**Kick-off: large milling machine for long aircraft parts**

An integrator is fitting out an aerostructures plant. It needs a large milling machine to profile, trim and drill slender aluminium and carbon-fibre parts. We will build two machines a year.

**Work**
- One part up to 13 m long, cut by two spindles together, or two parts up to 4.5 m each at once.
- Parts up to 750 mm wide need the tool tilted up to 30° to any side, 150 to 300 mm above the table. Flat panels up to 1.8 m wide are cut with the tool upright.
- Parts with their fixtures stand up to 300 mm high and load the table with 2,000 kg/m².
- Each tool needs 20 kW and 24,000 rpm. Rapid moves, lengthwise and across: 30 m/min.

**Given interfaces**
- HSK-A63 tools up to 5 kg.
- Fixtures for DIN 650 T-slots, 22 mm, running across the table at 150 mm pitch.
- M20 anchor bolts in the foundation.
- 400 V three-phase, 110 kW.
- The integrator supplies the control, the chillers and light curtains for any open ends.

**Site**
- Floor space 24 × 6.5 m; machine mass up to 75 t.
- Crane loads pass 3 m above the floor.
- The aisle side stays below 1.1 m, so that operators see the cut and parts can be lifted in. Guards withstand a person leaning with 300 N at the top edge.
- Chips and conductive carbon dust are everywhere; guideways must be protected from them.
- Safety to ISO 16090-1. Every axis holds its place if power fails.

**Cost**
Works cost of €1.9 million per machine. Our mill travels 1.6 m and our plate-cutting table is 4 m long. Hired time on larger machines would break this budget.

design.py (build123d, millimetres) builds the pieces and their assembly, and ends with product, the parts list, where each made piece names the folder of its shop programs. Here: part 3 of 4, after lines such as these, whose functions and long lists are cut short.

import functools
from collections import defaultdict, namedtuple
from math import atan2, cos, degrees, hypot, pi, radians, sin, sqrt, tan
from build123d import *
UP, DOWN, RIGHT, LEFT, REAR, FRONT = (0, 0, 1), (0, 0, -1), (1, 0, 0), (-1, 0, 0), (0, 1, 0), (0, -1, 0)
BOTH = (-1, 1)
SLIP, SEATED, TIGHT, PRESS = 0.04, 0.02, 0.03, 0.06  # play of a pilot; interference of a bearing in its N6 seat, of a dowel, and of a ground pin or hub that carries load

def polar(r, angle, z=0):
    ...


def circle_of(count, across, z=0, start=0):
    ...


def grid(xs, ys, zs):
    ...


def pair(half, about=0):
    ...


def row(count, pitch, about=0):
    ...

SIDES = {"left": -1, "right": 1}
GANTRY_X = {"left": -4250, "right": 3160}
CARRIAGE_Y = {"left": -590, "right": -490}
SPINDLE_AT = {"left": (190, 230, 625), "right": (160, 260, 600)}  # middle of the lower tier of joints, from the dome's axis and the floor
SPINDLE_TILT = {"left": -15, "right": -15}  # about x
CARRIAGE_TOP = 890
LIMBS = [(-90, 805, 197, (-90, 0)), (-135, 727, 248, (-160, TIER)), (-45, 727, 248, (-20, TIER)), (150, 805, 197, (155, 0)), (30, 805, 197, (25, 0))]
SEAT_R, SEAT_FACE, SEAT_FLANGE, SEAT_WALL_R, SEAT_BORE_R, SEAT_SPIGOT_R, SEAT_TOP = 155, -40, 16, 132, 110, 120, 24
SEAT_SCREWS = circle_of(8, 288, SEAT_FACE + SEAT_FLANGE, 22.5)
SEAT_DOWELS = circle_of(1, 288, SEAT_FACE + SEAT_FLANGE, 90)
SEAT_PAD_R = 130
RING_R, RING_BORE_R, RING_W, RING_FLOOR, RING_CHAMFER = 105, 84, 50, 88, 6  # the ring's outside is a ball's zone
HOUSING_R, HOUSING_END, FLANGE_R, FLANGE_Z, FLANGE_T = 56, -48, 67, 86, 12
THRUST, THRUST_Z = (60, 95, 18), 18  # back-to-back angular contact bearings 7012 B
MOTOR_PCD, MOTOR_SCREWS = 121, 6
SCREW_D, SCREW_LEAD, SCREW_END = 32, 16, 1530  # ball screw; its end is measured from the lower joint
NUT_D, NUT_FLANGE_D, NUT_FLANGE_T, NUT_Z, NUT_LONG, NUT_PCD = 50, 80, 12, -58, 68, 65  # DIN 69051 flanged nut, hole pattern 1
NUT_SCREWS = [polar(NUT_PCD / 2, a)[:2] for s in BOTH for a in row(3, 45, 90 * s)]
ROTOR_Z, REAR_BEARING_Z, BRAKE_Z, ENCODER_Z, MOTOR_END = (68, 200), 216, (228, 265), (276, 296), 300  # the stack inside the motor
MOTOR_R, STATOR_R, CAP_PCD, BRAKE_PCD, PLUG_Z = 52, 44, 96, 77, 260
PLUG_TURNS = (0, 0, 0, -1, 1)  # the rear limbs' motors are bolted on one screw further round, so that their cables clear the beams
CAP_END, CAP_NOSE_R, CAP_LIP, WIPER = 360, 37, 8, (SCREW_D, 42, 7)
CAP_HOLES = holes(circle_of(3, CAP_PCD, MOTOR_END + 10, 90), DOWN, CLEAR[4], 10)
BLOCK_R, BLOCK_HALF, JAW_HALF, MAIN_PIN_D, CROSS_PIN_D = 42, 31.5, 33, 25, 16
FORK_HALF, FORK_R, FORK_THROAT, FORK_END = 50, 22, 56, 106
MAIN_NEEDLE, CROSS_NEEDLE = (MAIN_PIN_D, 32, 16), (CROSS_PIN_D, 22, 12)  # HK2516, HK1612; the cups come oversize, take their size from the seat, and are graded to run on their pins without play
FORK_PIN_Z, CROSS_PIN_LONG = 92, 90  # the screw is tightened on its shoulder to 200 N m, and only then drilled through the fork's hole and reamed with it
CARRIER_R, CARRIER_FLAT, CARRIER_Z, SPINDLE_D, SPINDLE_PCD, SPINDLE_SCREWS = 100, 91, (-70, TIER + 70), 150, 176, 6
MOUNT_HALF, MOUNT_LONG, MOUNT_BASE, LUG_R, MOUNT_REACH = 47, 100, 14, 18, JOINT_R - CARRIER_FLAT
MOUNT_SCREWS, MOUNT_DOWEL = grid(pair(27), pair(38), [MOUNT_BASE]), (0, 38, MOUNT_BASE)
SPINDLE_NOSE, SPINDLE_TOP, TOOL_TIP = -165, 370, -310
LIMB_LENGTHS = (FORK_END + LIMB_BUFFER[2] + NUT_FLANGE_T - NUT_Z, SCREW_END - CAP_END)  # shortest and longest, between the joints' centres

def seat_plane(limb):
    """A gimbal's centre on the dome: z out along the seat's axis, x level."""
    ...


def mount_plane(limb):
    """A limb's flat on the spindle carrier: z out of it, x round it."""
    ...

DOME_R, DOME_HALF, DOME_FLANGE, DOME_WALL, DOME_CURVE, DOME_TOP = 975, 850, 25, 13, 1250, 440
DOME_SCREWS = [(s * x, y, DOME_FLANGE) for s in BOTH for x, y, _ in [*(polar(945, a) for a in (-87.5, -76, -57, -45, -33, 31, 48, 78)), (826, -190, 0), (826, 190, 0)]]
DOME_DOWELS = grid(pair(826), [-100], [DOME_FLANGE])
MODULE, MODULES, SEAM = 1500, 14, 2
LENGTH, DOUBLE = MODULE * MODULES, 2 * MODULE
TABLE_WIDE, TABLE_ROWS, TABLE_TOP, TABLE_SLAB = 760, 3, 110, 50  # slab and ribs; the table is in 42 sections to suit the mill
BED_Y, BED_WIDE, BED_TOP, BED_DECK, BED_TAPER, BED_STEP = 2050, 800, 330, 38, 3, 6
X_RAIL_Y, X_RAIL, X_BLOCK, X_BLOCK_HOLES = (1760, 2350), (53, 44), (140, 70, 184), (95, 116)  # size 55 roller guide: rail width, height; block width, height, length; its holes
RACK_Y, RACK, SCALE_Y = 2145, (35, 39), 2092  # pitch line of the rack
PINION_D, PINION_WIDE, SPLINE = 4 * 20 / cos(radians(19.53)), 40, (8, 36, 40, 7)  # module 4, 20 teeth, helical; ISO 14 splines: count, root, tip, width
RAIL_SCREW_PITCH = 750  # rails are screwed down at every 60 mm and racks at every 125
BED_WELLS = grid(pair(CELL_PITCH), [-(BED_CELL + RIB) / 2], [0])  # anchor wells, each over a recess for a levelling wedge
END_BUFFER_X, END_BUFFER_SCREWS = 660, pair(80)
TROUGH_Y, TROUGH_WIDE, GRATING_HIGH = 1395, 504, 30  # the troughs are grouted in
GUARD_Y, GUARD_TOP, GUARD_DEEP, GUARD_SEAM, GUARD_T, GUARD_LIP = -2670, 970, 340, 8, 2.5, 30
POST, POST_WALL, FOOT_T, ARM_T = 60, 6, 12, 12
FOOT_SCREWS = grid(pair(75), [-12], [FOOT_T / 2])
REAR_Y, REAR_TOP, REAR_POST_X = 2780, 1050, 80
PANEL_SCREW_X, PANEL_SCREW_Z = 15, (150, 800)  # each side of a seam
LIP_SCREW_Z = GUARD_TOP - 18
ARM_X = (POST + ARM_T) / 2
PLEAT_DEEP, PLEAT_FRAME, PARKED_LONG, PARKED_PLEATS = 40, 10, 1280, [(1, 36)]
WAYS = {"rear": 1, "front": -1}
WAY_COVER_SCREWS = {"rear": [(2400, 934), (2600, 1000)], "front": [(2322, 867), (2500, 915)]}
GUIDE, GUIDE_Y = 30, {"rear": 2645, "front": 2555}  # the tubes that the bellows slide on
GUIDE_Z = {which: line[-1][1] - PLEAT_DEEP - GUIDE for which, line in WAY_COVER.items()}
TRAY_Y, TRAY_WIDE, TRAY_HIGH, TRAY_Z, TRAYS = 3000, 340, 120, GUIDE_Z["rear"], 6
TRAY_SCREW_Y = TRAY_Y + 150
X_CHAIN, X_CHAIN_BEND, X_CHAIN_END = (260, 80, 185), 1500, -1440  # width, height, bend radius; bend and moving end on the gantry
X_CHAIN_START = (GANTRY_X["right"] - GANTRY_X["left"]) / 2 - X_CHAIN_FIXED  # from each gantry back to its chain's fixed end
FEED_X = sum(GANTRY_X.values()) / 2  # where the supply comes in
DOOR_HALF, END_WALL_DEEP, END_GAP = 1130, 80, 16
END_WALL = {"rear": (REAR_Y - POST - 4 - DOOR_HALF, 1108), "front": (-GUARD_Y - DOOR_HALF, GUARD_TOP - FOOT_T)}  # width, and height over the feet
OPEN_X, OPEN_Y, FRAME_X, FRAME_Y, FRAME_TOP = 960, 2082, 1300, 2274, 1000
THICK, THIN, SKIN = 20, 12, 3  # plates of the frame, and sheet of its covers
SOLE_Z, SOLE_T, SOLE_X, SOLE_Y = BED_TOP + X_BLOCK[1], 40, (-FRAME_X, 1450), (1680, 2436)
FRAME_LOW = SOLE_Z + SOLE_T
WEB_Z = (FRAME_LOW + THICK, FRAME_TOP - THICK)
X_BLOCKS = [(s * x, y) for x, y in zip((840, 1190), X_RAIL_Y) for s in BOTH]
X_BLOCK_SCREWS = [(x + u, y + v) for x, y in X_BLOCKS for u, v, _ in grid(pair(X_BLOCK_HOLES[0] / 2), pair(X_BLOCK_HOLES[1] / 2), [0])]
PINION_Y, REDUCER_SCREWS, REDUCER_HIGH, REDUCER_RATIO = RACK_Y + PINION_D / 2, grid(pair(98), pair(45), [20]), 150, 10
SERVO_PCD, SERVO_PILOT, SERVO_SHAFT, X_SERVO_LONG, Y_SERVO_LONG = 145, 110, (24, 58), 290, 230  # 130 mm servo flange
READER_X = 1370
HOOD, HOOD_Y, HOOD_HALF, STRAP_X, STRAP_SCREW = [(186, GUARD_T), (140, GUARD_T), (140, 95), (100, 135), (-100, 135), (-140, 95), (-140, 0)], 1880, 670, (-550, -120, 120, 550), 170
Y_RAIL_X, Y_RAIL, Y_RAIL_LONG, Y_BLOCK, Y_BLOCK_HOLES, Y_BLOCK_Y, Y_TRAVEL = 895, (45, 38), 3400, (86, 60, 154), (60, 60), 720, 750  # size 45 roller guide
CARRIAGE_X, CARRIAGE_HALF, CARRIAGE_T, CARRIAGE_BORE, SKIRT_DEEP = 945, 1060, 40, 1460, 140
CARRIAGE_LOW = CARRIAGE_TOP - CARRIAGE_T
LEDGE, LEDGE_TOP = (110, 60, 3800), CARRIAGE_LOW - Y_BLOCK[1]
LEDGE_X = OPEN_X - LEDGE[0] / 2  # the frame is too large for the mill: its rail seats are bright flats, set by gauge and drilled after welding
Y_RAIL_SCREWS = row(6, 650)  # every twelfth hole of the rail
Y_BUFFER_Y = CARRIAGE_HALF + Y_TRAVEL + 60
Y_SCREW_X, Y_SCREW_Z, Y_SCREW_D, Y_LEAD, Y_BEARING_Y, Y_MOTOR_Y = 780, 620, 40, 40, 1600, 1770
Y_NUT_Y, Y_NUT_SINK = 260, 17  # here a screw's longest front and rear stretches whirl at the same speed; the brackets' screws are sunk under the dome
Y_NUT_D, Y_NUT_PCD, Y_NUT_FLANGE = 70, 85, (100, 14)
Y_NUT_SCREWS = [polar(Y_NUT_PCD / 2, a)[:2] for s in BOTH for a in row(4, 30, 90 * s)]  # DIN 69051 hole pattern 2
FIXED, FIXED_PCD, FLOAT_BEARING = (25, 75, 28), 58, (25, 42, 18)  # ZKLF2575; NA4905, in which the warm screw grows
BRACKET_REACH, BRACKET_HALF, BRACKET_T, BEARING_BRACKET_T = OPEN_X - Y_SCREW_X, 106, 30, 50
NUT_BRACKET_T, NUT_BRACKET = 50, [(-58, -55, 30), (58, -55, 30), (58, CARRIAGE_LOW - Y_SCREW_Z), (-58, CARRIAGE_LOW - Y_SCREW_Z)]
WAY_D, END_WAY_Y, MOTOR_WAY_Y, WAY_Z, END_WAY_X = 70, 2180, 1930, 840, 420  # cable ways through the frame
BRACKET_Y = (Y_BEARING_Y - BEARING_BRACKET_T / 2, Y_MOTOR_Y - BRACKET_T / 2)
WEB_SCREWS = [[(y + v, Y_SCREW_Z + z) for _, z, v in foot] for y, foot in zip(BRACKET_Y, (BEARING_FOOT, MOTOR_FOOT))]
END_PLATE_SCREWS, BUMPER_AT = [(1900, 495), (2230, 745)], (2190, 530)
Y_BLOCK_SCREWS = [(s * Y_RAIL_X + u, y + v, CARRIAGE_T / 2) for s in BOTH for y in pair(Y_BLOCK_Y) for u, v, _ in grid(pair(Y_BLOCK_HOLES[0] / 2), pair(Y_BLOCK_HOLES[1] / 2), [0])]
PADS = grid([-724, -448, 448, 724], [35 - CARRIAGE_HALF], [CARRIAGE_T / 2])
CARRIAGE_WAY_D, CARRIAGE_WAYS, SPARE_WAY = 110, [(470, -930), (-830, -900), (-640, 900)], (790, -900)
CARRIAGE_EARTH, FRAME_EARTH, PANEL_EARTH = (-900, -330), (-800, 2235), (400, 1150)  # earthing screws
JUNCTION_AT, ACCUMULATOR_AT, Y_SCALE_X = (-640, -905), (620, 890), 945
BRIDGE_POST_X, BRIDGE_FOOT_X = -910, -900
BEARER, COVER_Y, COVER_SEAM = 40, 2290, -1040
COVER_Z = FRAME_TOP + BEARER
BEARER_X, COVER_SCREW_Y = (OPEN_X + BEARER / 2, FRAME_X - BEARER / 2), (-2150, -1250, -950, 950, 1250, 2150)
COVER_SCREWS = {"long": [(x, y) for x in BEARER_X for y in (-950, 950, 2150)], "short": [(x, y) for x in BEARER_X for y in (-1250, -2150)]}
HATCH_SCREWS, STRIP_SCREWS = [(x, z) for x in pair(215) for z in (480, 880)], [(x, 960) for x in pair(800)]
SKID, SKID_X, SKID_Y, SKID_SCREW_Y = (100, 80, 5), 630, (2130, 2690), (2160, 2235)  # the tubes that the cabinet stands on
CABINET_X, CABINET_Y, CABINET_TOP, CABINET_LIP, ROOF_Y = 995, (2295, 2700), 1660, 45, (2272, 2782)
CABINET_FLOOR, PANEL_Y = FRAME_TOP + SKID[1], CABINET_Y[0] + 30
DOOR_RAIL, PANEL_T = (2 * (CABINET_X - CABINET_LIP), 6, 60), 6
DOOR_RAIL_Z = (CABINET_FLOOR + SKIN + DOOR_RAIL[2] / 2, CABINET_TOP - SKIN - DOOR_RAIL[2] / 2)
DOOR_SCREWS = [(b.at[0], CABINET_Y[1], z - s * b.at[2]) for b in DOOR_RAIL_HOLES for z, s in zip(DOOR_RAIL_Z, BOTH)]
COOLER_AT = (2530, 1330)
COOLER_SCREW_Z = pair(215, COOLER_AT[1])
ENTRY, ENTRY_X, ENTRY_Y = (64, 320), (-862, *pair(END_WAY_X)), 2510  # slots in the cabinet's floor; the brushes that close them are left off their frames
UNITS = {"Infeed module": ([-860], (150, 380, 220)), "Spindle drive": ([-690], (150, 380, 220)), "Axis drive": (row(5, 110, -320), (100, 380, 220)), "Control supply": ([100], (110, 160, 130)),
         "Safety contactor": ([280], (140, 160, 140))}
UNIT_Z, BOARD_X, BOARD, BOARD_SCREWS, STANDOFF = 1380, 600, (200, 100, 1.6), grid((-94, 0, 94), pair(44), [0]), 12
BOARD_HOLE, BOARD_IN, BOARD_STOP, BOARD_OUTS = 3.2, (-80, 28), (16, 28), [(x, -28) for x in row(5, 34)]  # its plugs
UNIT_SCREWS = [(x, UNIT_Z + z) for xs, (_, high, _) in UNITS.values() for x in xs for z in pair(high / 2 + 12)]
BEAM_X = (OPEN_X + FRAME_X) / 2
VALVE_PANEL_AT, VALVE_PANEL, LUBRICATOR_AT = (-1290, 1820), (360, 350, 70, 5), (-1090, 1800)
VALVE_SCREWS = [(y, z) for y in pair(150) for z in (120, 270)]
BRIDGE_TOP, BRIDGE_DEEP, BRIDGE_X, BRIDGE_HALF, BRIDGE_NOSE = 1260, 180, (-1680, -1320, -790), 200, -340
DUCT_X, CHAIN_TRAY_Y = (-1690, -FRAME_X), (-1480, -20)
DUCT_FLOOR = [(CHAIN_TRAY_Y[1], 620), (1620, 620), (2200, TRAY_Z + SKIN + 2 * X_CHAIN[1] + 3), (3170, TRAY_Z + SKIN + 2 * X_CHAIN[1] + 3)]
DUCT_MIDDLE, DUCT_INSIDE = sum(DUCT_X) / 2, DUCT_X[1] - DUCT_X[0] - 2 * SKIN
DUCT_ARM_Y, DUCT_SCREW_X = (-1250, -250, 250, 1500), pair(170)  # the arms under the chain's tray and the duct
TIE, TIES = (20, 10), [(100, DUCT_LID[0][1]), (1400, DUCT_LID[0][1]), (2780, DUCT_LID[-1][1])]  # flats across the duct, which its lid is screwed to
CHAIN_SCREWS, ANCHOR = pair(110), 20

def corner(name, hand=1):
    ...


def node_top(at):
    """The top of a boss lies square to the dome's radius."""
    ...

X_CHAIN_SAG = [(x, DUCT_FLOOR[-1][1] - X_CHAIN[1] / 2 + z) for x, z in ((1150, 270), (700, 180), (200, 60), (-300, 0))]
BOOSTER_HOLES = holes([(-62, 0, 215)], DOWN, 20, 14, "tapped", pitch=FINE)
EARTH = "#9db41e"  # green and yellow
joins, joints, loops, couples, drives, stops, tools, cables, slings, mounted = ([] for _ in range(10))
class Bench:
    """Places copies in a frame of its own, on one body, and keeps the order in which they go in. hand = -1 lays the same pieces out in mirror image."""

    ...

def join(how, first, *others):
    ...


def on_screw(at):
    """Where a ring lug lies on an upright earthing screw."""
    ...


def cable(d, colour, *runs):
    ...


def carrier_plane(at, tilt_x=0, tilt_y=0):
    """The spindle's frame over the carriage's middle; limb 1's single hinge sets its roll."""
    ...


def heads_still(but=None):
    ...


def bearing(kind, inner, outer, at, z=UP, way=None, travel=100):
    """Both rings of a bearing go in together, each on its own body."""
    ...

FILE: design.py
def build_limb(name, seat_at, screw, fork, carriage, plug_turn):
    """Hollow motor with its turning nut, in a gimbal. The screw slides through it, and twists a little with its fork."""
    out, long = screw.plane.z_dir, (seat_at.origin - screw.plane.origin).length
    across = out.cross(seat_at.x_dir).normalized()
    collar = Bench(f"{name} motor", Plane(seat_at.origin, across.cross(out), out))
    motor = collar.on(plane=collar.frame(x=polar(1, plug_turn * 360 / MOTOR_SCREWS)))
    rotor, seat = collar.on(f"{name} rotor"), motor.on(carriage, seat_at)
    ring = motor.on(f"{name} ring", Plane(seat_at.origin, seat_at.x_dir, seat_at.x_dir.cross(across)))

    housing = collar.put("Nut housing")
    below = bearing("Thrust bearing", rotor, motor, (0, 0, -THRUST_Z), DOWN)
    shaft = rotor.put("Rotor shaft", way=DOWN, travel=360)
    rotor.put("Bearing spacer", travel=330)
    above = bearing("Thrust bearing", rotor, motor, (0, 0, THRUST_Z), travel=290)
    join("press", shaft, below[0], above[0])
    join("press", housing, below[1], above[1])
    rotor.put("Shaft nut", (0, 0, THRUST_Z + THRUST[2]), travel=270)
    join("press", motor.put("Shaft seal", (0, 0, HOUSING_END), way=DOWN), housing)
    magnets = rotor.put("Limb rotor", (0, 0, ROTOR_Z[0]), travel=240)
    join("glue", magnets, shaft)
    wound = motor.aside()
    case = wound.put("Motor housing")
    stator = wound.put("Limb stator", way=DOWN, travel=140)
    join("glue", stator, case)
    motor.take(f"{name} stator", wound, travel=250)
    motor.screws(6, 20, circle_of(MOTOR_SCREWS, MOTOR_PCD, FLANGE_Z + 10))
    join("press", bearing("Rear bearing", rotor, motor, (0, 0, REAR_BEARING_Z))[0], shaft)
    hub, _ = motor.step([rotor.copy("Brake hub", (0, 0, BRAKE_Z[0] + 2)), motor.copy("Limb brake", (0, 0, BRAKE_Z[0]))])
    motor.screws(4, 45, circle_of(3, BRAKE_PCD, BRAKE_Z[1], 90))
    disc, _ = motor.step([rotor.copy("Encoder disc", (0, 0, ENCODER_Z[0])), motor.copy("Limb encoder", (0, 0, ENCODER_Z[0]))])
    join("press", shaft, hub)
    join("glue", shaft, disc)
    motor.put("Encoder screw", (0, -MOTOR_R + SLIP / 2, sum(ENCODER_Z) / 2), FRONT, travel=20)
    lid = motor.aside()
    cap = lid.put("Motor cap")
    join("press", lid.put("Wiper", (0, 0, CAP_END - CAP_LIP - WIPER[2]), way=DOWN), cap)
    motor.take(f"{name} cap", lid)
    motor.screws(4, 16, [b.at for b in CAP_HOLES])
    nut = rotor.put("Limb nut", (0, 0, NUT_Z), way=DOWN)
    rotor.screws(8, 20, [(*p, NUT_Z - NUT_FLANGE_T) for p in NUT_SCREWS], DOWN)

    gimbal = ring.put("Gimbal ring", way=DOWN, travel=130)
    for way in (FRONT, REAR):
        join("press", bearing("Gimbal bearing", ring.on(motor.body), ring, Vector(way) * RING_FLOOR, way)[1], gimbal)
        collar.put("Inner trunnion", z=way)
    for way in (LEFT, RIGHT):
        join("press", bearing("Gimbal bearing", ring.on(carriage), ring, Vector(way) * RING_FLOOR, way)[1], gimbal)
    seat.put("Gimbal seat", way=DOWN, travel=130)
    for way in (LEFT, RIGHT):
        seat.put("Trunnion shim", Vector(way) * SEAT_PAD_R, way)
        seat.put("Outer trunnion", z=way)

    motor.put("Motor plug", (0, 2 - MOTOR_R, PLUG_Z), FRONT)
    buffer = screw.put("Limb buffer", (0, 0, FORK_END), way=REAR, travel=60)
    spindle = screw.put("Limb screw", travel=SCREW_END)
    stop = screw.put("Screw stop", (0, 0, SCREW_END))
    join("press", buffer, spindle)
    join("press", screw.put("Fork pin", (0, -FORK_R, FORK_PIN_Z), REAR), fork)

    # The passive hinges follow the loops, and are listed without ranges; their pieces meet at 44 degrees of nod and 33 of sway, the wrist's at 26 to 88
    seat.joint(f"{name} nod", "hinge", ring.body, axis=RIGHT)
    ring.joint(f"{name} sway", "hinge", motor.body, axis=REAR)
    motor.joint(name, "turn-slide", screw.body, axis=DOWN, range=[round(v - long, 2) for v in LIMB_LENGTHS], after=heads_still(name.split()[0]))
    motor.joint(f"{name} nut", "hinge", rotor.body)
    couples.append({"follows": f"{name} nut", "drive": f"{name}.slide", "ratio": 360 / SCREW_LEAD, "between": [nut, spindle], "unit": True})  # the controller adds the screw's twist
    drives.append({"joint": f"{name}.slide", "by": [stator, magnets], "rated": 5000, "peak": 12000, "speed": 500, "brake": True})  # 14.5 N m on a 16 mm lead
    stops.extend({"joint": f"{name}.slide", "at": round(end - long, 2), "between": met} for end, met in zip(LIMB_LENGTHS, ([buffer, nut], [stop, cap])))
    return motor


def build_wrist(name, mount, gimbal_at, cardan):
    """A limb's fork on the spindle carrier: on a pin-and-block cardan joint, or on a plain hinge."""
    centre, hinge, eye = mount.point((0, 0, MOUNT_REACH)), mount.plane.x_dir, Vector(0, 0, MOUNT_REACH)
    out = (gimbal_at - centre).normalized()
    pin_axis = out.cross(hinge).normalized() if cardan else hinge
    screw = mount.on(f"{name} screw", Plane(centre, pin_axis, out))
    hub = lug = mount.put("Clevis mount" if cardan else "Hinge mount")
    mount.screws(8, 25, MOUNT_SCREWS)
    if cardan:
        block = mount.on(f"{name} block", Plane(centre, hinge, pin_axis if pin_axis.dot(mount.plane.z_dir) > 0 else -pin_axis))
        for way in (LEFT, RIGHT):
            join("press", mount.put("Cross needle bearing", eye + Vector(way) * (MOUNT_HALF - CROSS_NEEDLE[2] - 1), way, travel=20), lug)
        faced = block.aside()
        hub = faced.put("Cross block")
        for washer, way in (("Main", UP), ("Main", DOWN), ("Cross", LEFT), ("Cross", RIGHT)):
            join("glue", faced.put(f"{washer} washer", Vector(way) * BLOCK_HALF, way), hub)
        mount.take(f"{name} block", faced)
    else:
        block = mount.on(plane=Plane(centre, z_dir=hinge))
        for way in (LEFT, RIGHT):
            join("glue", mount.put("Main washer", eye + Vector(way) * BLOCK_HALF, way, travel=20), lug)
    jaws = screw.aside()
    fork = jaws.put("Fork")
    for way in (LEFT, RIGHT):
        join("press", jaws.put("Main needle bearing", Vector(way) * (FORK_HALF - MAIN_NEEDLE[2] - 0.4), way), fork)
    screw.take(f"{name} fork", jaws)
    join("press", block.put("Main pin"), hub)
    screw.joint(f"{name} wrist", "hinge", block.body, axis=RIGHT)
    if cardan:
        join("press", block.put("Cross pin", (-CROSS_PIN_LONG / 2, 0, 0), RIGHT, travel=CROSS_PIN_LONG), hub)
        loops.extend({"between": [block.body, mount.body], "at": centre + hinge * x, "axis": hinge} for x in pair(MOUNT_HALF - 7))  # the cross pin's two bearings
    return fork, screw.plane


def build_head(side, carriage):
    """The dome with its five limbs and the spindle that hangs from them."""
    over = carriage.aside(plane=Plane(carriage.plane.origin))
    dome = over.on(plane=over.frame((0, 0, CARRIAGE_TOP)))
    shell, crown = dome.put("Dome"), node_top(corner("c3")).offset(-16)
    dome.put("Hose hanger", crown.origin, crown.z_dir, way=-crown.z_dir)
    pose = carrier_plane(SPINDLE_AT[side], SPINDLE_TILT[side])
    carrier = over.aside(f"{side} spindle", over.frame(pose.origin, pose.z_dir, pose.x_dir))
    turning = carrier.on(f"{side} tool")
    sleeve = carrier.put("Spindle carrier")
    case, shaft = carrier.step([carrier.copy("Spindle case"), turning.copy("Spindle shaft")], DOWN, 460)
    carrier.screws(10, 40, circle_of(SPINDLE_SCREWS, SPINDLE_PCD, CARRIER_Z[0] - 25), DOWN)
    holder = turning.put("Tool holder", (0, 0, SPINDLE_NOSE - 5), way=DOWN)
    cutter = turning.put("Cutter", (0, 0, TOOL_TIP), way=DOWN)
    join("clamp", holder, shaft)  # drawn in by the gripper of the spindle's spring drawbar
    join("press", cutter, holder)  # shrunk in hot

    motors, threading = [], over.aside()
    for k, limb in enumerate(LIMBS, 1):
        name, flat, seat = f"{side} limb {k}", mount_plane(limb), seat_plane(limb)
        mount = carrier.on(plane=carrier.frame(flat.origin, flat.z_dir, flat.x_dir))
        pad = dome.on(plane=dome.frame(seat.origin, seat.z_dir, seat.x_dir))
        join("press", mount.put("Dowel 8x20", (*MOUNT_DOWEL[:2], -9)), sleeve)
        fork, plane = build_wrist(name, mount, pad.plane.origin, cardan=k > 1)
        motors.append(build_limb(name, pad.plane, threading.on(f"{name} screw", plane), fork, carriage.body, PLUG_TURNS[k - 1]))
        pad.take(name, motors[-1], travel=300)
        pad.screws(8, 30, SEAT_SCREWS)
        pad.by_path(pad.way((0, 0, 85)), motors[-1].way((0, 0, 900)))
        join("press", pad.put("Dowel 8x20", (*SEAT_DOWELS[0][:2], SEAT_FACE - 9), travel=40), shell)
    over.take(f"{side} spindle", carrier, -pose.z_dir, 700)
    over.steps.extend(threading.steps)  # with the spindle on a stand, each screw is wound down through its nut, pushing out the nut's fitting sleeve, and into its fork
    carrier.joint(f"{side} spindle", "hinge", turning.body, axis=DOWN, after=heads_still())
    drives.append({"joint": f"{side} spindle", "by": [case, shaft], "rated": 16, "peak": 20, "speed": 144000})  # 24,000 rpm
    tools.append({"on": holder, "at": carrier.point((0, 0, TOOL_TIP)), "payload_kg": 5})
    return over, motors, carrier


def across(s):
    """How a flat plate stands whose x runs to the rear (s = 1) or to the front, and whose y is up."""
    return {"z": (s, 0, 0), "x": (0, s, 0), "even": "z"}


def lengthwise(s):
    """How a flat plate lies whose y runs to the rear (s = 1) or to the front."""
    return {"z": (0, 0, s), "x": RIGHT, "even": "z"}


UPRIGHT = {"z": FRONT, "x": RIGHT, "even": "z"}
LIFT = (0, 0, 800)


def build_base(floor):
    """Table, beds, guideways and chip troughs, set on the foundation's anchor bolts."""
    singles, doubles, racks, buffers = row(MODULES, MODULE), row(MODULES // 2, DOUBLE), {}, {}
    spots = grid(singles, row(TABLE_ROWS, TABLE_WIDE), [0])
    mounted.extend(floor.puts("Table section", spots, travel=200))
    for s in BOTH:
        along = (s, 0, 0)
        beds = floor.puts("Bed section", grid(singles, [s * BED_Y], [0]), x=along, travel=400)
        mounted.extend(beds)
        for x in doubles:
            floor.puts("X rail", grid([x], [s * y for y in X_RAIL_Y], [BED_TOP]))
        stations = row(LENGTH // RAIL_SCREW_PITCH, RAIL_SCREW_PITCH)
        floor.screws(14, 50, grid(stations, [s * y for y in X_RAIL_Y], [BED_TOP + X_RAIL[1] - 18]))
        racks[s] = [floor.put("Rack", (x, s * RACK_Y, BED_TOP), x=along) for x in doubles]
        floor.screws(10, 45, grid(stations, [s * (RACK_Y - 21)], [BED_TOP + RACK[1] - 12]))
        join("glue", floor.put("X scale", (0, s * SCALE_Y, BED_TOP + BED_STEP)), *beds[1:-1])
        for side, hand in SIDES.items():
            saddle = Bench(f"{side} gantry", Plane((GANTRY_X[side], 0, 0)), hand, floor.steps)
            saddle.puts("X block", [(x, s * y, BED_TOP) for x, y in X_BLOCKS], way=RIGHT, travel=LENGTH / 2)
            x, y = hand * (LENGTH / 2 - MODULE / 2 - END_BUFFER_X), s * (BED_Y + BED_WELLS[0][1])
            buffers[side, s] = (x, y)
        troughs = floor.puts("Chip trough", grid(doubles, [s * TROUGH_Y], [0]), travel=400)
        mounted.extend(troughs)
        for grating, trough in zip(floor.puts("Grating", grid(doubles, [s * TROUGH_Y], [TABLE_TOP - GRATING_HIGH]), travel=400), troughs):
            join("rests", grating, trough)
    for (side, s), (x, y) in buffers.items():
        buffers[side, s] = floor.put("End buffer", (x, y, BED_TOP + BED_STEP), x=(SIDES[side], 0, 0))
        floor.screws(16, 50, [(x, y + v, BED_TOP + BED_STEP + 25) for v in END_BUFFER_SCREWS])
    return racks, buffers


def build_fence(floor, which):
    """A guard's subframe: posts on feet, with arms and rails, MAG welded."""
    s, fence, doubles = WAYS[which], floor.aside(), row(MODULES // 2, DOUBLE)
    xs = row(MODULES, MODULE, REAR_POST_X - MODULE / 2 if s > 0 else 0)
    standing = xs + [LENGTH / 2 + REAR_POST_X] * (s > 0)
    y = REAR_Y - POST / 2 if s > 0 else GUARD_Y + GUARD_T + POST / 2
    feet = fence.puts("Post foot", grid(standing, [y], [FOOT_T / 2]), x=(-s, 0, 0))
    posts = fence.puts(f"{which.title()} post", grid(standing, [y], [FOOT_T]))
    arms = fence.puts(f"{which.title()} arm", [(x + ARM_X, 0, 0) for x in xs], way=RIGHT, **across(s))
    guides = fence.puts("Bellows guide", grid(doubles, [s * GUIDE_Y[which]], [GUIDE_Z[which] + GUIDE / 2]), way=(0, -s, 0), travel=300)
    rails = fence.puts("Top rail", grid([x + REAR_POST_X for x in doubles], [y], [REAR_TOP - GUIDE / 2])) if s > 0 else []
    mounted.extend(feet)
    for k, post in enumerate(posts):
        join("weld", post, feet[k], *arms[k:k + 1], *rails[max(k - 1, 0) // 2:k // 2 + 1])
    for k, arm in enumerate(arms):
        join("weld", arm, guides[k // 2])
    return fence, xs, y


def build_front_guard(floor):
    guard, xs, y = build_fence(floor, "front")
    guard.puts("Guard panel", grid(xs, [GUARD_Y], [0]), FRONT, way=UP, travel=1000)
    guard.screws(6, 12, [(x + u, y + v, FOOT_T + GUARD_T) for x in xs for u, v, _ in FOOT_SCREWS], UP, (0, 400, 0))
    guard.screws(6, 12, [(x + ARM_X, GUARD_Y + GUARD_DEEP, LIP_SCREW_Z) for x in xs], REAR)
    floor.take("front guard", guard, FRONT, 400)


def build_rear_guard(floor):
    fence, xs, y = build_fence(floor, "rear")
    fence_earth = (REAR_POST_X + FOOT_SCREWS[0][0], y - FOOT_SCREWS[0][1], FOOT_T)
    fence.screws(6, 12, [fence_earth])
    floor.take("rear fence", fence, travel=1100)
    floor.puts("Rear panel", grid(xs[1::2], [REAR_Y + GUARD_T / 2], [0]), way=REAR, travel=450, **UPRIGHT)
    floor.screws(6, 12, grid([u for x in xs[1::2] for u in pair(MODULE - PANEL_SCREW_X, x)], [REAR_Y + GUARD_T], PANEL_SCREW_Z), REAR)
    floor.puts("X chain tray", grid(row(TRAYS, DOUBLE), [TRAY_Y], [TRAY_Z]))
    floor.screws(6, 12, [(x + ARM_X, TRAY_SCREW_Y, TRAY_Z + SKIN) for x in xs if abs(x) < TRAYS * MODULE], UP, (0, 0, 150))
    mounted.append(floor.put("Feed box", (FEED_X, TRAY_Y, 0), way=REAR, travel=400))
    cable(8, EARTH, floor.run((FEED_X + 250, TRAY_Y - 110, 40), (FEED_X + 260, REAR_Y + 50, 6), (FEED_X + 280, REAR_Y - 50, 6), (fence_earth[0] - 60, y, 22), on_screw(fence_earth)))


def build_end_wall(floor, which, side):
    """An end wall on its post, with the outer bellows parked against it."""
    (wide, high), s, end, wall = END_WALL[which], WAYS[which], SIDES[side], floor.aside()
    face, middle, inward = end * (LENGTH / 2 + END_GAP), s * (DOOR_HALF + wide / 2), (-end, 0, 0)
    x = face + end * (SKIN + POST / 2)
    foot = wall.put("Post foot", (x, middle, FOOT_T / 2), x=(0, -end, 0))
    join("weld", wall.put("Wall post", (x, middle, FOOT_T), x=(0, end, 0)), foot)
    mounted.append(foot)
    wall.put(f"{which.title()} end wall", (face, middle, FOOT_T + high / 2), inward, (0, -end, 0))
    wall.screws(6, 12, grid([face], [middle], PANEL_SCREW_Z), inward)
    wall.put(f"Parked {which} bellows", (face - end * PARKED_LONG / 2, 0, 0), x=(s, 0, 0), way=inward)
    wall.screws(6, 12, [(face + end * SKIN, s * y, z) for y, z in WAY_COVER_SCREWS[which]], (end, 0, 0))
    floor.take(f"{side} {which} end", wall, (end, 0, 0), PARKED_LONG + 100)


def build_frame(side, gantry):
    """Two box beams and two end beams on two sole plates, MAG welded, then drilled."""
    frame, plates = gantry.aside(), {}
    soles = {s: frame.put("Sole plate", (0, 0, SOLE_Z + SOLE_T / 2), way=UP, **lengthwise(s)) for s in BOTH}
    for out in BOTH:
        beam, x = frame.aside(), out * BEAM_X
        bottom = beam.put("Beam flange", (x, 0, FRAME_LOW + THICK / 2))
        webs = {s: beam.put("Beam web", (out * (OPEN_X + THICK / 2), 0, 0), way=UP, travel=600, **across(s)) for s in BOTH}
        walls = {s: [beam.put(piece, (x + out * (THICK - THIN) / 2, s * y, sum(WEB_Z) / 2), way=UP, travel=600, **UPRIGHT) for piece, y in (("Beam bulkhead", 730), ("Beam end", FRAME_Y - THIN / 2))] for s in BOTH}
        faces = {s: beam.put("Window face" if (out, s) == (-1, 1) else "Beam face", (out * (FRAME_X - THIN / 2), 0, 0), way=(out, 0, 0), **across(s)) for s in BOTH}
        top = beam.put("Beam top" if out < 0 else "Beam flange", (x, 0, FRAME_TOP - THICK / 2), even="z")
        plates["ledge", out] = beam.put("Rail ledge", (out * LEDGE_X, 0, LEDGE_TOP - LEDGE[1] / 2), x=(out, 0, 0), way=(-out, 0, 0))
        for s in BOTH:
            join("weld", webs[s], bottom, top, plates["ledge", out], *walls[s])
            join("weld", faces[s], bottom, top, *walls[s])
            join("weld", bottom, soles[s])
        join("weld", *webs.values())
        join("weld", *faces.values())
        if out > 0:
            join("weld", top, *beam.puts("Cover bearer", grid(BEARER_X, [0], [FRAME_TOP + BEARER / 2])))
        for y in DUCT_ARM_Y * (out < 0):
            join("weld", beam.put("Duct arm", (DUCT_MIDDLE, y, DUCT_FLOOR[0][1]), way=LEFT, **UPRIGHT), faces[1 if y > 0 else -1])
        frame.take(f"{side} {'outer' if out > 0 else 'inner'} beam", beam, travel=600)
        plates[out] = webs, top
    for s in BOTH:
        web = frame.put("End web", (0, s * (OPEN_Y + THICK / 2), 0), way=UP, travel=650, **UPRIGHT)
        face = frame.put("End face", (0, s * (FRAME_Y - THIN / 2), 0), way=UP, travel=650, **UPRIGHT)
        top = frame.put("End top", (0, 0, FRAME_TOP - THICK / 2), way=UP, **lengthwise(s))
        plates["end", s] = face
        for plate in (web, face):
            join("weld", plate, soles[s], top, *(plates[out][0][s] for out in BOTH))
        join("weld", frame.put("Saddle rib", (SOLE_X[1] - 20, 0, 0), way=UP, **across(s)), soles[s])
    # Inside the beams the cables lie in corrugated conduit, which is left off
    join("press", plates["end", 1], *frame.puts("Frame grommet", grid(pair(END_WAY_X), [FRAME_Y], [WAY_Z]), REAR))
    for out in BOTH:
        join("press", frame.put("Frame grommet", (out * OPEN_X, -MOTOR_WAY_Y, WAY_Z), (-out, 0, 0)), plates[out][0][-1])
    gantry.take(f"{side} frame", frame, travel=900)
    for out in BOTH:
        gantry.screws(14, 60, [(x, s * y, FRAME_LOW) for x, y in X_BLOCK_SCREWS for s in BOTH if x * out > 0], UP, (-out * 100, 0, 0), LIFT)
    return soles, plates["ledge", 1]


def build_x_drive(side, gantry, s, rack):
    name = f"{side} {'rear' if s > 0 else 'front'}"
    case = gantry.aside(plane=gantry.frame((0, s * PINION_Y, FRAME_LOW)))
    slow, fast = case.on(f"{name} pinion"), case.on(f"{name} X rotor")
    _, output, sun = case.step([case.copy("Reducer case"), slow.copy("Reducer output"), fast.copy("Reducer input", (0, 0, 80))])
    pinion = slow.put("Pinion", (0, 0, BED_TOP + 3 - FRAME_LOW), way=DOWN)
    motor = case.step([case.copy("X servo case", (0, 0, REDUCER_HIGH)), fast.copy("X servo rotor", (0, 0, REDUCER_HIGH))])
    case.screws(8, 25, circle_of(4, SERVO_PCD, REDUCER_HIGH + 12, 45))
    join("press", pinion, output)  # on the tips of the splines, which carry the torque
    join("clamp", sun, motor[1])
    gantry.take(f"{name} X drive", case)
    gantry.by_path((0, 0, 43), (0, s * 320, 0), LIFT)
    gantry.on(plane=case.plane).screws(12, 50, REDUCER_SCREWS)
    gantry.by_path((0, 0, 55), (0, s * 320, 0), LIFT)
    case.joint(slow.body, "hinge", slow.body)
    case.joint(fast.body, "hinge", fast.body)
    couples.append({"follows": slow.body, "drive": f"{side} X", "ratio": -s * 360 / (pi * PINION_D), "between": [pinion, rack], "unit": True})
    couples.append({"follows": fast.body, "drive": slow.body, "ratio": REDUCER_RATIO, "between": [sun, output], "unit": True})
    drives.append({"joint": f"{side} X", "by": motor, "rated": 6000, "peak": 15000, "speed": 500, "brake": True})  # 255 N m at each pinion
    gantry.put("Drive hatch", (0, s * (FRAME_Y + SKIN / 2), 0), way=UP, travel=700, **UPRIGHT)
    gantry.screws(6, 12, [(x, s * (FRAME_Y + SKIN), z) for x, z in HATCH_SCREWS], (0, s, 0), LIFT)
    gantry.put("X reader", (READER_X, s * SCALE_Y, BED_TOP + BED_STEP + 3))
    gantry.by_path(gantry.way((200, 0, 0)), LIFT)
    gantry.screws(6, 50, grid(pair(25, READER_X), [s * SCALE_Y], [FRAME_LOW]))
    gantry.put("Saddle hood", (0, s * HOOD_Y, FRAME_LOW), x=(s, 0, 0), even="x", travel=600)
    gantry.puts("Hood strap", grid(STRAP_X, [s * HOOD_Y], [FRAME_LOW]), x=(s, 0, 0), even="x", travel=600)
    gantry.screws(8, 20, grid(STRAP_X, [s * (HOOD_Y + STRAP_SCREW)], [FRAME_LOW + 2 * GUARD_T]), UP, LIFT)


def build_y_drive(side, gantry, carriage, out):
    name, x = f"{side} {'outer' if out > 0 else 'inner'} Y screw", out * Y_SCREW_X
    still = gantry.aside(plane=Plane(gantry.point((x, 0, Y_SCREW_Z)), gantry.way((out, 0, 0)), REAR))
    turning, moving = still.on(name), still.on(carriage.body)
    y = CARRIAGE_Y[side] + Y_NUT_Y
    screw, nut = still.step([turning.copy("Y screw"), moving.copy("Y nut", (0, 0, y + NUT_BRACKET_T / 2))])
    moving.on(plane=Plane(still.plane.origin, LEFT, REAR)).put("Nut bracket", (0, 0, y), way=DOWN, travel=2100)
    moving.screws(8, 30, [(*p, y + NUT_BRACKET_T / 2 + Y_NUT_FLANGE[1]) for p in Y_NUT_SCREWS])
    arms = [still.put("Bearing bracket", (0, 0, s * BRACKET_Y[0]), way=(0, 0, s), travel=150) for s in BOTH]
    inner, outer = bearing("Floating bearing", turning, still, (0, 0, Y_BEARING_Y - FLOAT_BEARING[2]))
    join("press", inner, screw)
    join("glue", outer, arms[1])  # retaining compound
    bearing("Fixed bearing", turning, still, (0, 0, -Y_BEARING_Y), DOWN, travel=150)
    still.screws(6, 40, circle_of(4, FIXED_PCD, -Y_BEARING_Y - FIXED[2], 45), DOWN)
    turning.put("Y screw nut", (0, 0, -Y_BEARING_Y - FIXED[2]), DOWN)
    coupling = turning.put("Coupling", (0, 0, -Y_BEARING_Y - 60), DOWN)
    gantry.take(name, still)
    gantry.by_path(gantry.way((-out * 130, 0, 0)), (0, 0, 600))
    gantry.screws(12, 50, [(out * (OPEN_X - BRACKET_T), s * y, z) for y, z in WEB_SCREWS[0] for s in BOTH], (-out, 0, 0), (-out * 250, 0, 0), LIFT)
    still = still.aside()
    still.put("Motor bracket", (0, 0, -BRACKET_Y[1]))
    motor = still.step([still.copy("Y servo case", (0, 0, -Y_MOTOR_Y), DOWN, LEFT), still.on(name).copy("Y servo rotor", (0, 0, -Y_MOTOR_Y), DOWN)], DOWN)
    still.screws(8, 30, circle_of(4, SERVO_PCD, -Y_MOTOR_Y - 12, 45), DOWN)
    gantry.take(f"{name} motor", still)
    gantry.by_path((0, -40, 0), gantry.way((-out * 5, 0, 0)), gantry.way((-out * 115, 0, 0)), (0, 0, 600))
    gantry.screws(12, 50, [(out * (OPEN_X - BRACKET_T), -y, z) for y, z in WEB_SCREWS[1]], (-out, 0, 0), (-out * 250, 0, 0), LIFT)
    join("clamp", coupling, screw, motor[1])
    still.joint(name, "hinge", name)
    couples.append({"follows": name, "drive": f"{side} Y", "ratio": -360 / Y_LEAD, "between": [screw, nut], "unit": True})
    drives.append({"joint": f"{side} Y", "by": motor, "rated": 2100, "peak": 5500, "speed": 500, "brake": True})  # 15 N m on a 40 mm lead
    x = out * Y_RAIL_X
    gantry.step([gantry.copy("Y rail", (x, 0, LEDGE_TOP), x=REAR), *(carriage.copy("Y block", (x, y, LEDGE_TOP), x=REAR) for y in pair(Y_BLOCK_Y))], travel=300)
    gantry.screws(12, 40, grid([x], Y_RAIL_SCREWS, [LEDGE_TOP + Y_RAIL[1] - 16]))
    buffers = {s: gantry.put("Y buffer", (x, s * Y_BUFFER_Y, LEDGE_TOP), x=(0, -s, 0), travel=300) for s in BOTH}
    gantry.screws(12, 100, grid(pair(24, x), pair(Y_BUFFER_Y), [LEDGE_TOP + 80]))
    return buffers


def build_carriage(side, carriage):
    deck = carriage.aside()
    plate = deck.put(f"Carriage plate {side}", (0, 0, CARRIAGE_TOP - CARRIAGE_T / 2), even="z")
    join("weld", plate, *deck.puts("Carriage skirt", grid([0], pair(CARRIAGE_HALF - THICK / 2), [CARRIAGE_LOW - SKIRT_DEEP / 2]), way=DOWN, **UPRIGHT))
    deck.put("Y reader", (932, 0, LEDGE_TOP + 3), x=FRONT, even="x", way=DOWN)
    deck.screws(6, 50, grid([932], pair(25), [CARRIAGE_TOP]))
    join("glue", plate, *deck.puts("Pad", [(x, y, CARRIAGE_TOP) for x, y, _ in PADS]))
    join("press", plate, *deck.puts("Carriage grommet", [(*p, CARRIAGE_TOP) for p in CARRIAGE_WAYS]))
    deck.screws(8, 16, [(*CARRIAGE_EARTH, CARRIAGE_TOP)])
    carriage.take(f"{side} deck", deck, travel=400)
    carriage.screws(10, 55, [(x, y, CARRIAGE_TOP) for x, y, _ in Y_BLOCK_SCREWS])
    carriage.screws(16, 50, grid([s * Y_SCREW_X + u for s in BOTH for u in pair(32)], [Y_NUT_Y], [CARRIAGE_TOP - Y_NUT_SINK]))
    join("press", plate, *carriage.puts("Dowel 16x50", [(x, y, CARRIAGE_TOP - 28) for x, y, _ in DOME_DOWELS]))
    for piece, (x, y) in (("Junction box", JUNCTION_AT), ("Booster", ACCUMULATOR_AT)):
        carriage.put(piece, (x, y, CARRIAGE_TOP), x=(carriage.hand, 0, 0))  # the same way round on both gantries
        carriage.screws(8, 20, grid(pair(115, x), [y], [CARRIAGE_TOP + 5]))
    carriage.on(plane=Plane(carriage.point((*ACCUMULATOR_AT, CARRIAGE_TOP)))).put("Accumulator", BOOSTER_HOLES[0].at)
    head, motors, carrier = build_head(side, carriage)
    carriage.take(f"{side} head", head, travel=900)
    lanes = [Vector(polar(DOME_R - 30, a, DOME_FLANGE)) for a in (-113, -67, -12, 70, 110, 192)]  # between the limbs
    for spot in map(Vector, DOME_SCREWS):
        carriage.screws(16, 60, [spot + Vector(0, 0, CARRIAGE_TOP)], UP, (0, 0, 25), min((lane - spot for lane in lanes), key=abs), LIFT)
    bridge = carriage.aside()
    foot = bridge.put("Bridge foot", (BRIDGE_FOOT_X, 0, CARRIAGE_TOP + FOOT_T / 2))
    posts = bridge.puts("Bridge post", grid([BRIDGE_POST_X], pair(BRIDGE_HALF - SKIN - POST / 2), [CARRIAGE_TOP + FOOT_T]))
    hood = bridge.put(f"Bridge hood {side}", (0, 0, BRIDGE_TOP), travel=200)
    for post in posts:
        join("weld", post, foot, hood)
    return plate, bridge, motors, carrier


def build_cabinet(side, gantry):
    box = gantry.aside()
    skids = box.puts("Cabinet skid", grid(pair(SKID_X), [SKID_Y[0]], [FRAME_TOP + SKID[1] / 2]), even="x")
    floor = box.put("Cabinet floor", (0, 0, CABINET_FLOOR + SKIN / 2), even="z")
    plate = box.put("Mounting plate", (0, PANEL_Y - PANEL_T / 2, 0), way=UP, **UPRIGHT)
    wall = box.put(f"Cabinet wall {side}", (0, CABINET_Y[0], FRAME_TOP), even="x", travel=700)
    join("weld", floor, *skids, plate, wall)
    for z, s in zip(DOOR_RAIL_Z, BOTH):
        join("weld", box.put("Door rail", (0, CABINET_Y[1] - DOOR_RAIL[1] / 2, z), (0, 0, -s), way=REAR), wall)
    join("weld", box.put("Cabinet roof", (0, sum(ROOF_Y) / 2, CABINET_TOP)), wall)
    for x in ENTRY_X:
        join("glue", box.put("Cable entry", (x, ENTRY_Y, CABINET_FLOOR), DOWN), floor)
    box.screws(6, 12, [(PANEL_EARTH[0], PANEL_Y, PANEL_EARTH[1])], REAR, (0, 500, 0))
    box.put("Cooler", (-CABINET_X, *COOLER_AT), LEFT, FRONT, "x")
    box.screws(6, 12, grid([SKIN - CABINET_X], COOLER_AT[:1], COOLER_SCREW_Z), RIGHT, (100, 0, 40), (0, 300, 0))
    for name, (xs, _) in UNITS.items():
        box.puts(name, grid(xs, [PANEL_Y], [UNIT_Z]), REAR, travel=500)
    box.screws(6, 12, [(x, PANEL_Y + 4, z) for x, z in UNIT_SCREWS], REAR, (0, 500, 0))
    spots = [(BOARD_X + x, PANEL_Y, UNIT_Z + z) for x, z, _ in BOARD_SCREWS]
    box.puts("Standoff", spots, REAR, travel=500)
    box.put("Brake board", (BOARD_X, PANEL_Y + STANDOFF, UNIT_Z), REAR, LEFT, "x", travel=500)
    box.screws(3, 8, [(x, y + STANDOFF + BOARD[2], z) for x, y, z in spots], REAR, (0, 500, 0))
    box.put("Cabinet door", (0, CABINET_Y[1] + SKIN / 2, 0), way=REAR, **UPRIGHT)
    box.screws(6, 12, [(x, y + SKIN, z) for x, y, z in DOOR_SCREWS], REAR)
    gantry.take(f"{side} cabinet", box)
    gantry.screws(12, 25, grid(pair(SKID_X), SKID_SCREW_Y, [FRAME_TOP + SKID[2]]), UP, LIFT)
    gantry.screws(8, 16, [(*FRAME_EARTH, FRAME_TOP)])

def dress_gantry(side, gantry):
    """Covers, cable duct, air panel and lubricator."""
    for which, s in (("long", 1), ("short", -1)):
        cover = gantry.aside()
        join("weld", cover.put(f"{which.title()} fascia {side}"), cover.put(f"{which.title()} cover top", (0, 0, COVER_Z + SKIN / 2), way=UP, **lengthwise(s)))
        gantry.take(f"{side} {which} cover", cover, RIGHT, 700)
        gantry.screws(6, 12, [(*p, COVER_Z + SKIN) for p in COVER_SCREWS[which]])
    face, plates = -FRAME_X - SKIN, {}
    for which, s in WAYS.items():
        plates[which] = gantry.put(f"{which.title()} bellows plate", (face + SKIN / 2, 0, 0), way=LEFT, **across(s))
        gantry.screws(8, 16, [(face, s * y, z) for y, z in END_PLATE_SCREWS], LEFT)
        bumper = gantry.put("Bumper", (-FRAME_X, s * BUMPER_AT[0], BUMPER_AT[1]), LEFT)
        gantry.screws(12, 30, grid([-FRAME_X - 16], pair(52, s * BUMPER_AT[0]), BUMPER_AT[1:]), LEFT)
    duct = gantry.aside()
    floor = duct.put("Duct floor", (DUCT_MIDDLE, 0, 0), even="x")
    walls = [duct.put(piece, (x - out * SKIN / 2, 0, 0), way=(out, 0, 0), **across(1)) for piece, x, out in zip(("Duct side", "Duct inlet side"), DUCT_X, BOTH)]
    ties = duct.puts("Duct tie", [(DUCT_MIDDLE, y, z - SKIN - TIE[1] / 2) for y, z in TIES])
    for wall in walls:
        join("weld", wall, floor, *ties)  # stitch welded
    gantry.take(f"{side} duct", duct, LEFT, 400)
    gantry.put("Y chain tray", (DUCT_MIDDLE, sum(CHAIN_TRAY_Y) / 2, DUCT_FLOOR[0][1]), way=LEFT, travel=400)
    gantry.screws(8, 16, grid([DUCT_MIDDLE + x for x in DUCT_SCREW_X], DUCT_ARM_Y, [DUCT_FLOOR[0][1] + SKIN]))
    gantry.screws(8, 20, [(X_CHAIN_END, TRAY_Y + y, DUCT_FLOOR[-1][1] + SKIN) for y in CHAIN_SCREWS], UP, (0, 0, 150))
    gantry.put("Duct lid", (DUCT_MIDDLE, 0, 0), even="x")
    gantry.screws(6, 12, [(DUCT_MIDDLE + x, y, z) for x in DUCT_SCREW_X for y, z in TIES])
    x, y = VALVE_PANEL_AT
    gantry.put("Valve panel", (x, y, FRAME_TOP))
    gantry.screws(8, 16, grid([x + 45], pair(140, y), [FRAME_TOP + VALVE_PANEL[3]]))
    for piece, (_, z) in zip(("Valve island", "Air unit"), VALVE_SCREWS):
        gantry.put(piece, (x, y, FRAME_TOP + z), LEFT, FRONT, "x")
    gantry.screws(6, 12, [(x + VALVE_PANEL[3], y + v, FRAME_TOP + z) for v, z in VALVE_SCREWS], RIGHT, LIFT)
    x, y = LUBRICATOR_AT
    gantry.put("Lubricator", (x, y, FRAME_TOP), x=REAR)
    gantry.screws(8, 20, grid([x], pair(140, y), [FRAME_TOP + 5]))
    return plates, bumper


# Cables and hoses
SOCKETS_Y, DUCT_Z = PANEL_Y + 214, DUCT_FLOOR[-1][1] + 38
DRIVES_X, (INFEED_X,), (INVERTER_X,), (SUPPLY_X,), (CONTACTOR_X,) = (UNITS[name][0] for name in ("Axis drive", "Infeed module", "Spindle drive", "Control supply", "Safety contactor"))
SUPPLY_Y, CONTACTOR_Y = (PANEL_Y + UNITS[name][1][2] - 6 for name in ("Control supply", "Safety contactor"))
AIR_X, AIR_Y, AIR_Z = VALVE_PANEL_AT[0] - 10, pair(165, VALVE_PANEL_AT[1]), [FRAME_TOP + z for _, z in VALVE_SCREWS[:2]]  # ports of the valve island and the air unit


def to_duct(start, y):
    """From a socket in the cabinet, through its floor and under its end wall, into the duct."""
    x, _, z = start
    return [start, (x, 2615, z - 25), (min(x - 60, -560), 2620, 1170), (-740, y, 1160), (-830, y, 1120), (-890, y, 1040), (-960, y, 1025), (-1080, y, 1025), (-1200, y, 1060), (-1255, y, DUCT_Z - 8),
            (-1340, y, DUCT_Z)]


def through_x_chain(floor, gantry, lane):
    """From the feed box to the rear end of the duct."""
    y, low, r, top = TRAY_Y + lane, TRAY_Z + SKIN + X_CHAIN[1] / 2, X_CHAIN[2], X_CHAIN_SAG[-1][1]
    fixed = [*((FEED_X + gantry.hand * x, y, z) for x, z in ((40, 600), (45, 900), (100, low - 15), (180, low))), *(gantry.point((x, y, low)) for x in pair(200, -X_CHAIN_START))]
    bend = [(X_CHAIN_BEND + r * sin(pi * k / 4), low + r - r * cos(pi * k / 4)) for k in range(5)]
    moving = [(x, y, z) for x, z in [(X_CHAIN_BEND - 200, low), *bend, *X_CHAIN_SAG, (-600, top), (-1400, top), (-1540, top + 5), (-1620, DUCT_Z - 36)]]
    return floor.run(*fixed) + gantry.run(*moving, (-1635, y - 60, DUCT_Z), (-1600 - lane, 2820, DUCT_Z))


def wire_cabinet(floor, gantry):
    for d, colour, lane, socket, y in ((28, "black", 45, (CONTACTOR_X, CONTACTOR_Y, UNIT_Z - 48), 2645), (10, "blue", 20, (CONTACTOR_X + 25, CONTACTOR_Y, UNIT_Z + 16), 2622)):
        cable(d, colour, through_x_chain(floor, gantry, lane), gantry.run((-1520 - lane / 2, y + 20, DUCT_Z), *to_duct(socket, y)[::-1]))
    cable(12, "blue", through_x_chain(floor, gantry, 0), gantry.run((-1500, 2700, DUCT_Z), (-1340, 2685, DUCT_Z), (-1265, 2680, DUCT_Z), (-1228, 2620, DUCT_Z + 30), (-1228, 2290, DUCT_Z + 60),
                                                                    (AIR_X + 30, 2150, 1240), (AIR_X, AIR_Y[1], AIR_Z[1])))
    cable(12, "blue", gantry.run((AIR_X, AIR_Y[0], AIR_Z[1]), (AIR_X, AIR_Y[0] - 70, AIR_Z[1] - 30), (AIR_X, AIR_Y[0] - 70, AIR_Z[0] + 30), (AIR_X, AIR_Y[0], AIR_Z[0])))

    def jumper(d, colour, start, end, y):
        between = [Vector(start) + (Vector(end) - Vector(start)) * share for share in (0.06, 0.18, 0.5, 0.82, 0.94)]
        cable(d, colour, gantry.run(start, *((p.X, y, p.Z) for p in between), end))

    link = [(x, SOCKETS_Y, UNIT_Z + 114) for x in (INFEED_X, INVERTER_X, *DRIVES_X)]
    jumper(28, "black", (CONTACTOR_X, CONTACTOR_Y, UNIT_Z + 48), (INFEED_X, SOCKETS_Y, UNIT_Z + 38), 2650)
    for start, end in zip(link, link[1:]):
        for d, colour, dz in ((12, "red", 13), (6, "grey", 0), (12, "black", -13)):
            jumper(d, colour, *((x, y, z + dz) for x, y, z in (start, end)), 2590)
    jumper(8, "black", (CONTACTOR_X - 25, CONTACTOR_Y, UNIT_Z - 48), (SUPPLY_X + 15, SUPPLY_Y, UNIT_Z - 48), 2520)
    jumper(6, "grey", (SUPPLY_X + 15, SUPPLY_Y, UNIT_Z + 48), (CONTACTOR_X - 25, CONTACTOR_Y, UNIT_Z + 16), 2520)
    jumper(6, "grey", (SUPPLY_X - 15, SUPPLY_Y, UNIT_Z + 48), link[-1], 2590)
    cable(8, "black", gantry.run((SUPPLY_X - 15, SUPPLY_Y, UNIT_Z - 48), (SUPPLY_X - 40, 2620, 1280), *grid((-60, -400, -800), [2660], [1230]), (-900, 2650, 1225), (-950, 2620, 1215), (-CABINET_X, 2610, 1215)))
    to_pump = [(-1110, 2470, 1015), (LUBRICATOR_AT[0], 2020, 1015), (LUBRICATOR_AT[0], LUBRICATOR_AT[1] + 122, 1040)]
    to_valves = [(-1130, 2480, 1015), (-1170, 2240, 1015), (-1250, 2110, 1060), (AIR_X, AIR_Y[1], AIR_Z[0] - 25)]
    for dx, y, tail in ((-15, 2590, to_pump), (15, 2604, to_valves)):
        cable(6, "grey", gantry.run(*to_duct((SUPPLY_X + dx, SUPPLY_Y, UNIT_Z - 16), y)[:-3], *tail))
    starts = [(SUPPLY_X, SUPPLY_Y, UNIT_Z + 16), (CONTACTOR_X, CONTACTOR_Y, UNIT_Z - 16), *((x, SOCKETS_Y, UNIT_Z - 38) for x in DRIVES_X)]
    for k, (start, (u, v)) in enumerate(zip(starts, [BOARD_IN, BOARD_STOP, *BOARD_OUTS])):
        x, y = BOARD_X - gantry.hand * u, 2620 - 7 * k
        cable(6, "grey", gantry.run(start, (start[0] + 20, y - 15, start[2]), (start[0] + 80, y, start[2]), (x - 70, y, UNIT_Z + v), (x, y - 90, UNIT_Z + v), (x, PANEL_Y + STANDOFF + BOARD[2], UNIT_Z + v)))
    x, z = PANEL_EARTH
    jumper(8, EARTH, (CONTACTOR_X + 25, CONTACTOR_Y, UNIT_Z - 48), (x, PANEL_Y + 5, z), 2520)
    cable(8, EARTH, gantry.run((x, PANEL_Y + 5, z), (x - 50, 2370, z), *to_duct((x, 0, z), 2370)[3:-3], (-1080, 2260, 1020), (-900, FRAME_EARTH[1], 1015), on_screw((*FRAME_EARTH, FRAME_TOP))))


def wire_frame(gantry):
    def to_frame(x, out, dz):
        """From a drive, down through the cabinet's floor, into the rear end beam."""
        way = out * END_WAY_X
        return [(x, SOCKETS_Y, UNIT_Z - 114), (x, 2605, UNIT_Z - 150), (way - out * 110, 2620, 1205), (way - out * 30 + dz, 2620, 1180),
                *((way + dz, y, z) for y, z in ((2620, 1130), (2612, 1070), (2590, 1000))), (way, 2400, WAY_Z + dz), (way, FRAME_Y - 30, WAY_Z + dz)]

    def down_beam(out, dz):
        return [(out * (END_WAY_X + 120), END_WAY_Y, WAY_Z + dz), (out * OPEN_X, END_WAY_Y, WAY_Z + dz), (out * 1080, END_WAY_Y - 30, WAY_Z + dz), *((out * BEAM_X, y, WAY_Z + dz) for y in (2000, 730, -730, -1750))]

    plug_z, y_drive, x_drive = FRAME_LOW + REDUCER_HIGH + X_SERVO_LONG - 70, *DRIVES_X[3:]
    cable(12, "orange", gantry.run(*to_frame(x_drive + 12, 1, 18), (END_WAY_X - 80, PINION_Y, WAY_Z), (200, PINION_Y, plug_z), (88, PINION_Y, plug_z)))
    cable(12, "orange", gantry.run(*to_frame(x_drive - 12, 1, 0), *down_beam(1, 0), (BEAM_X, -2050, WAY_Z), (1060, -END_WAY_Y + 15, WAY_Z), (900, -END_WAY_Y, WAY_Z), (200, -PINION_Y, plug_z), (88, -PINION_Y, plug_z)))
    for out in BOTH:
        z = WAY_Z - 18
        cable(12, "orange", gantry.run(*to_frame(y_drive + out * 12, out, -18), *down_beam(out, -18), (out * 1070, 20 - MOTOR_WAY_Y, z), (out * 920, -MOTOR_WAY_Y, z), (out * 680, -MOTOR_WAY_Y, 760),
                                       (out * 625, -MOTOR_WAY_Y, 660), (out * (Y_SCREW_X - 88), -MOTOR_WAY_Y, Y_SCREW_Z)))
    reader_z = BED_TOP + 40
    for s in BOTH:
        x, tail = END_WAY_X + 8 * s, [(READER_X + 120, s * SCALE_Y, 420), (READER_X + 90, s * SCALE_Y, reader_z), (READER_X + 40, s * SCALE_Y, reader_z)]
        cable(6, "green", gantry.run((x_drive + 8 * s, SOCKETS_Y, UNIT_Z + 38), (x_drive + 40, 2610, UNIT_Z), (x, 2540, 1150), (x, 2520, 990), (600, 2500, 940), (1340, 2330, 780), (1400, 2200, 760),
                                     *([(1400, -1900, 760)] if s < 0 else []), (READER_X + 115, s * SCALE_Y, 720), *tail))
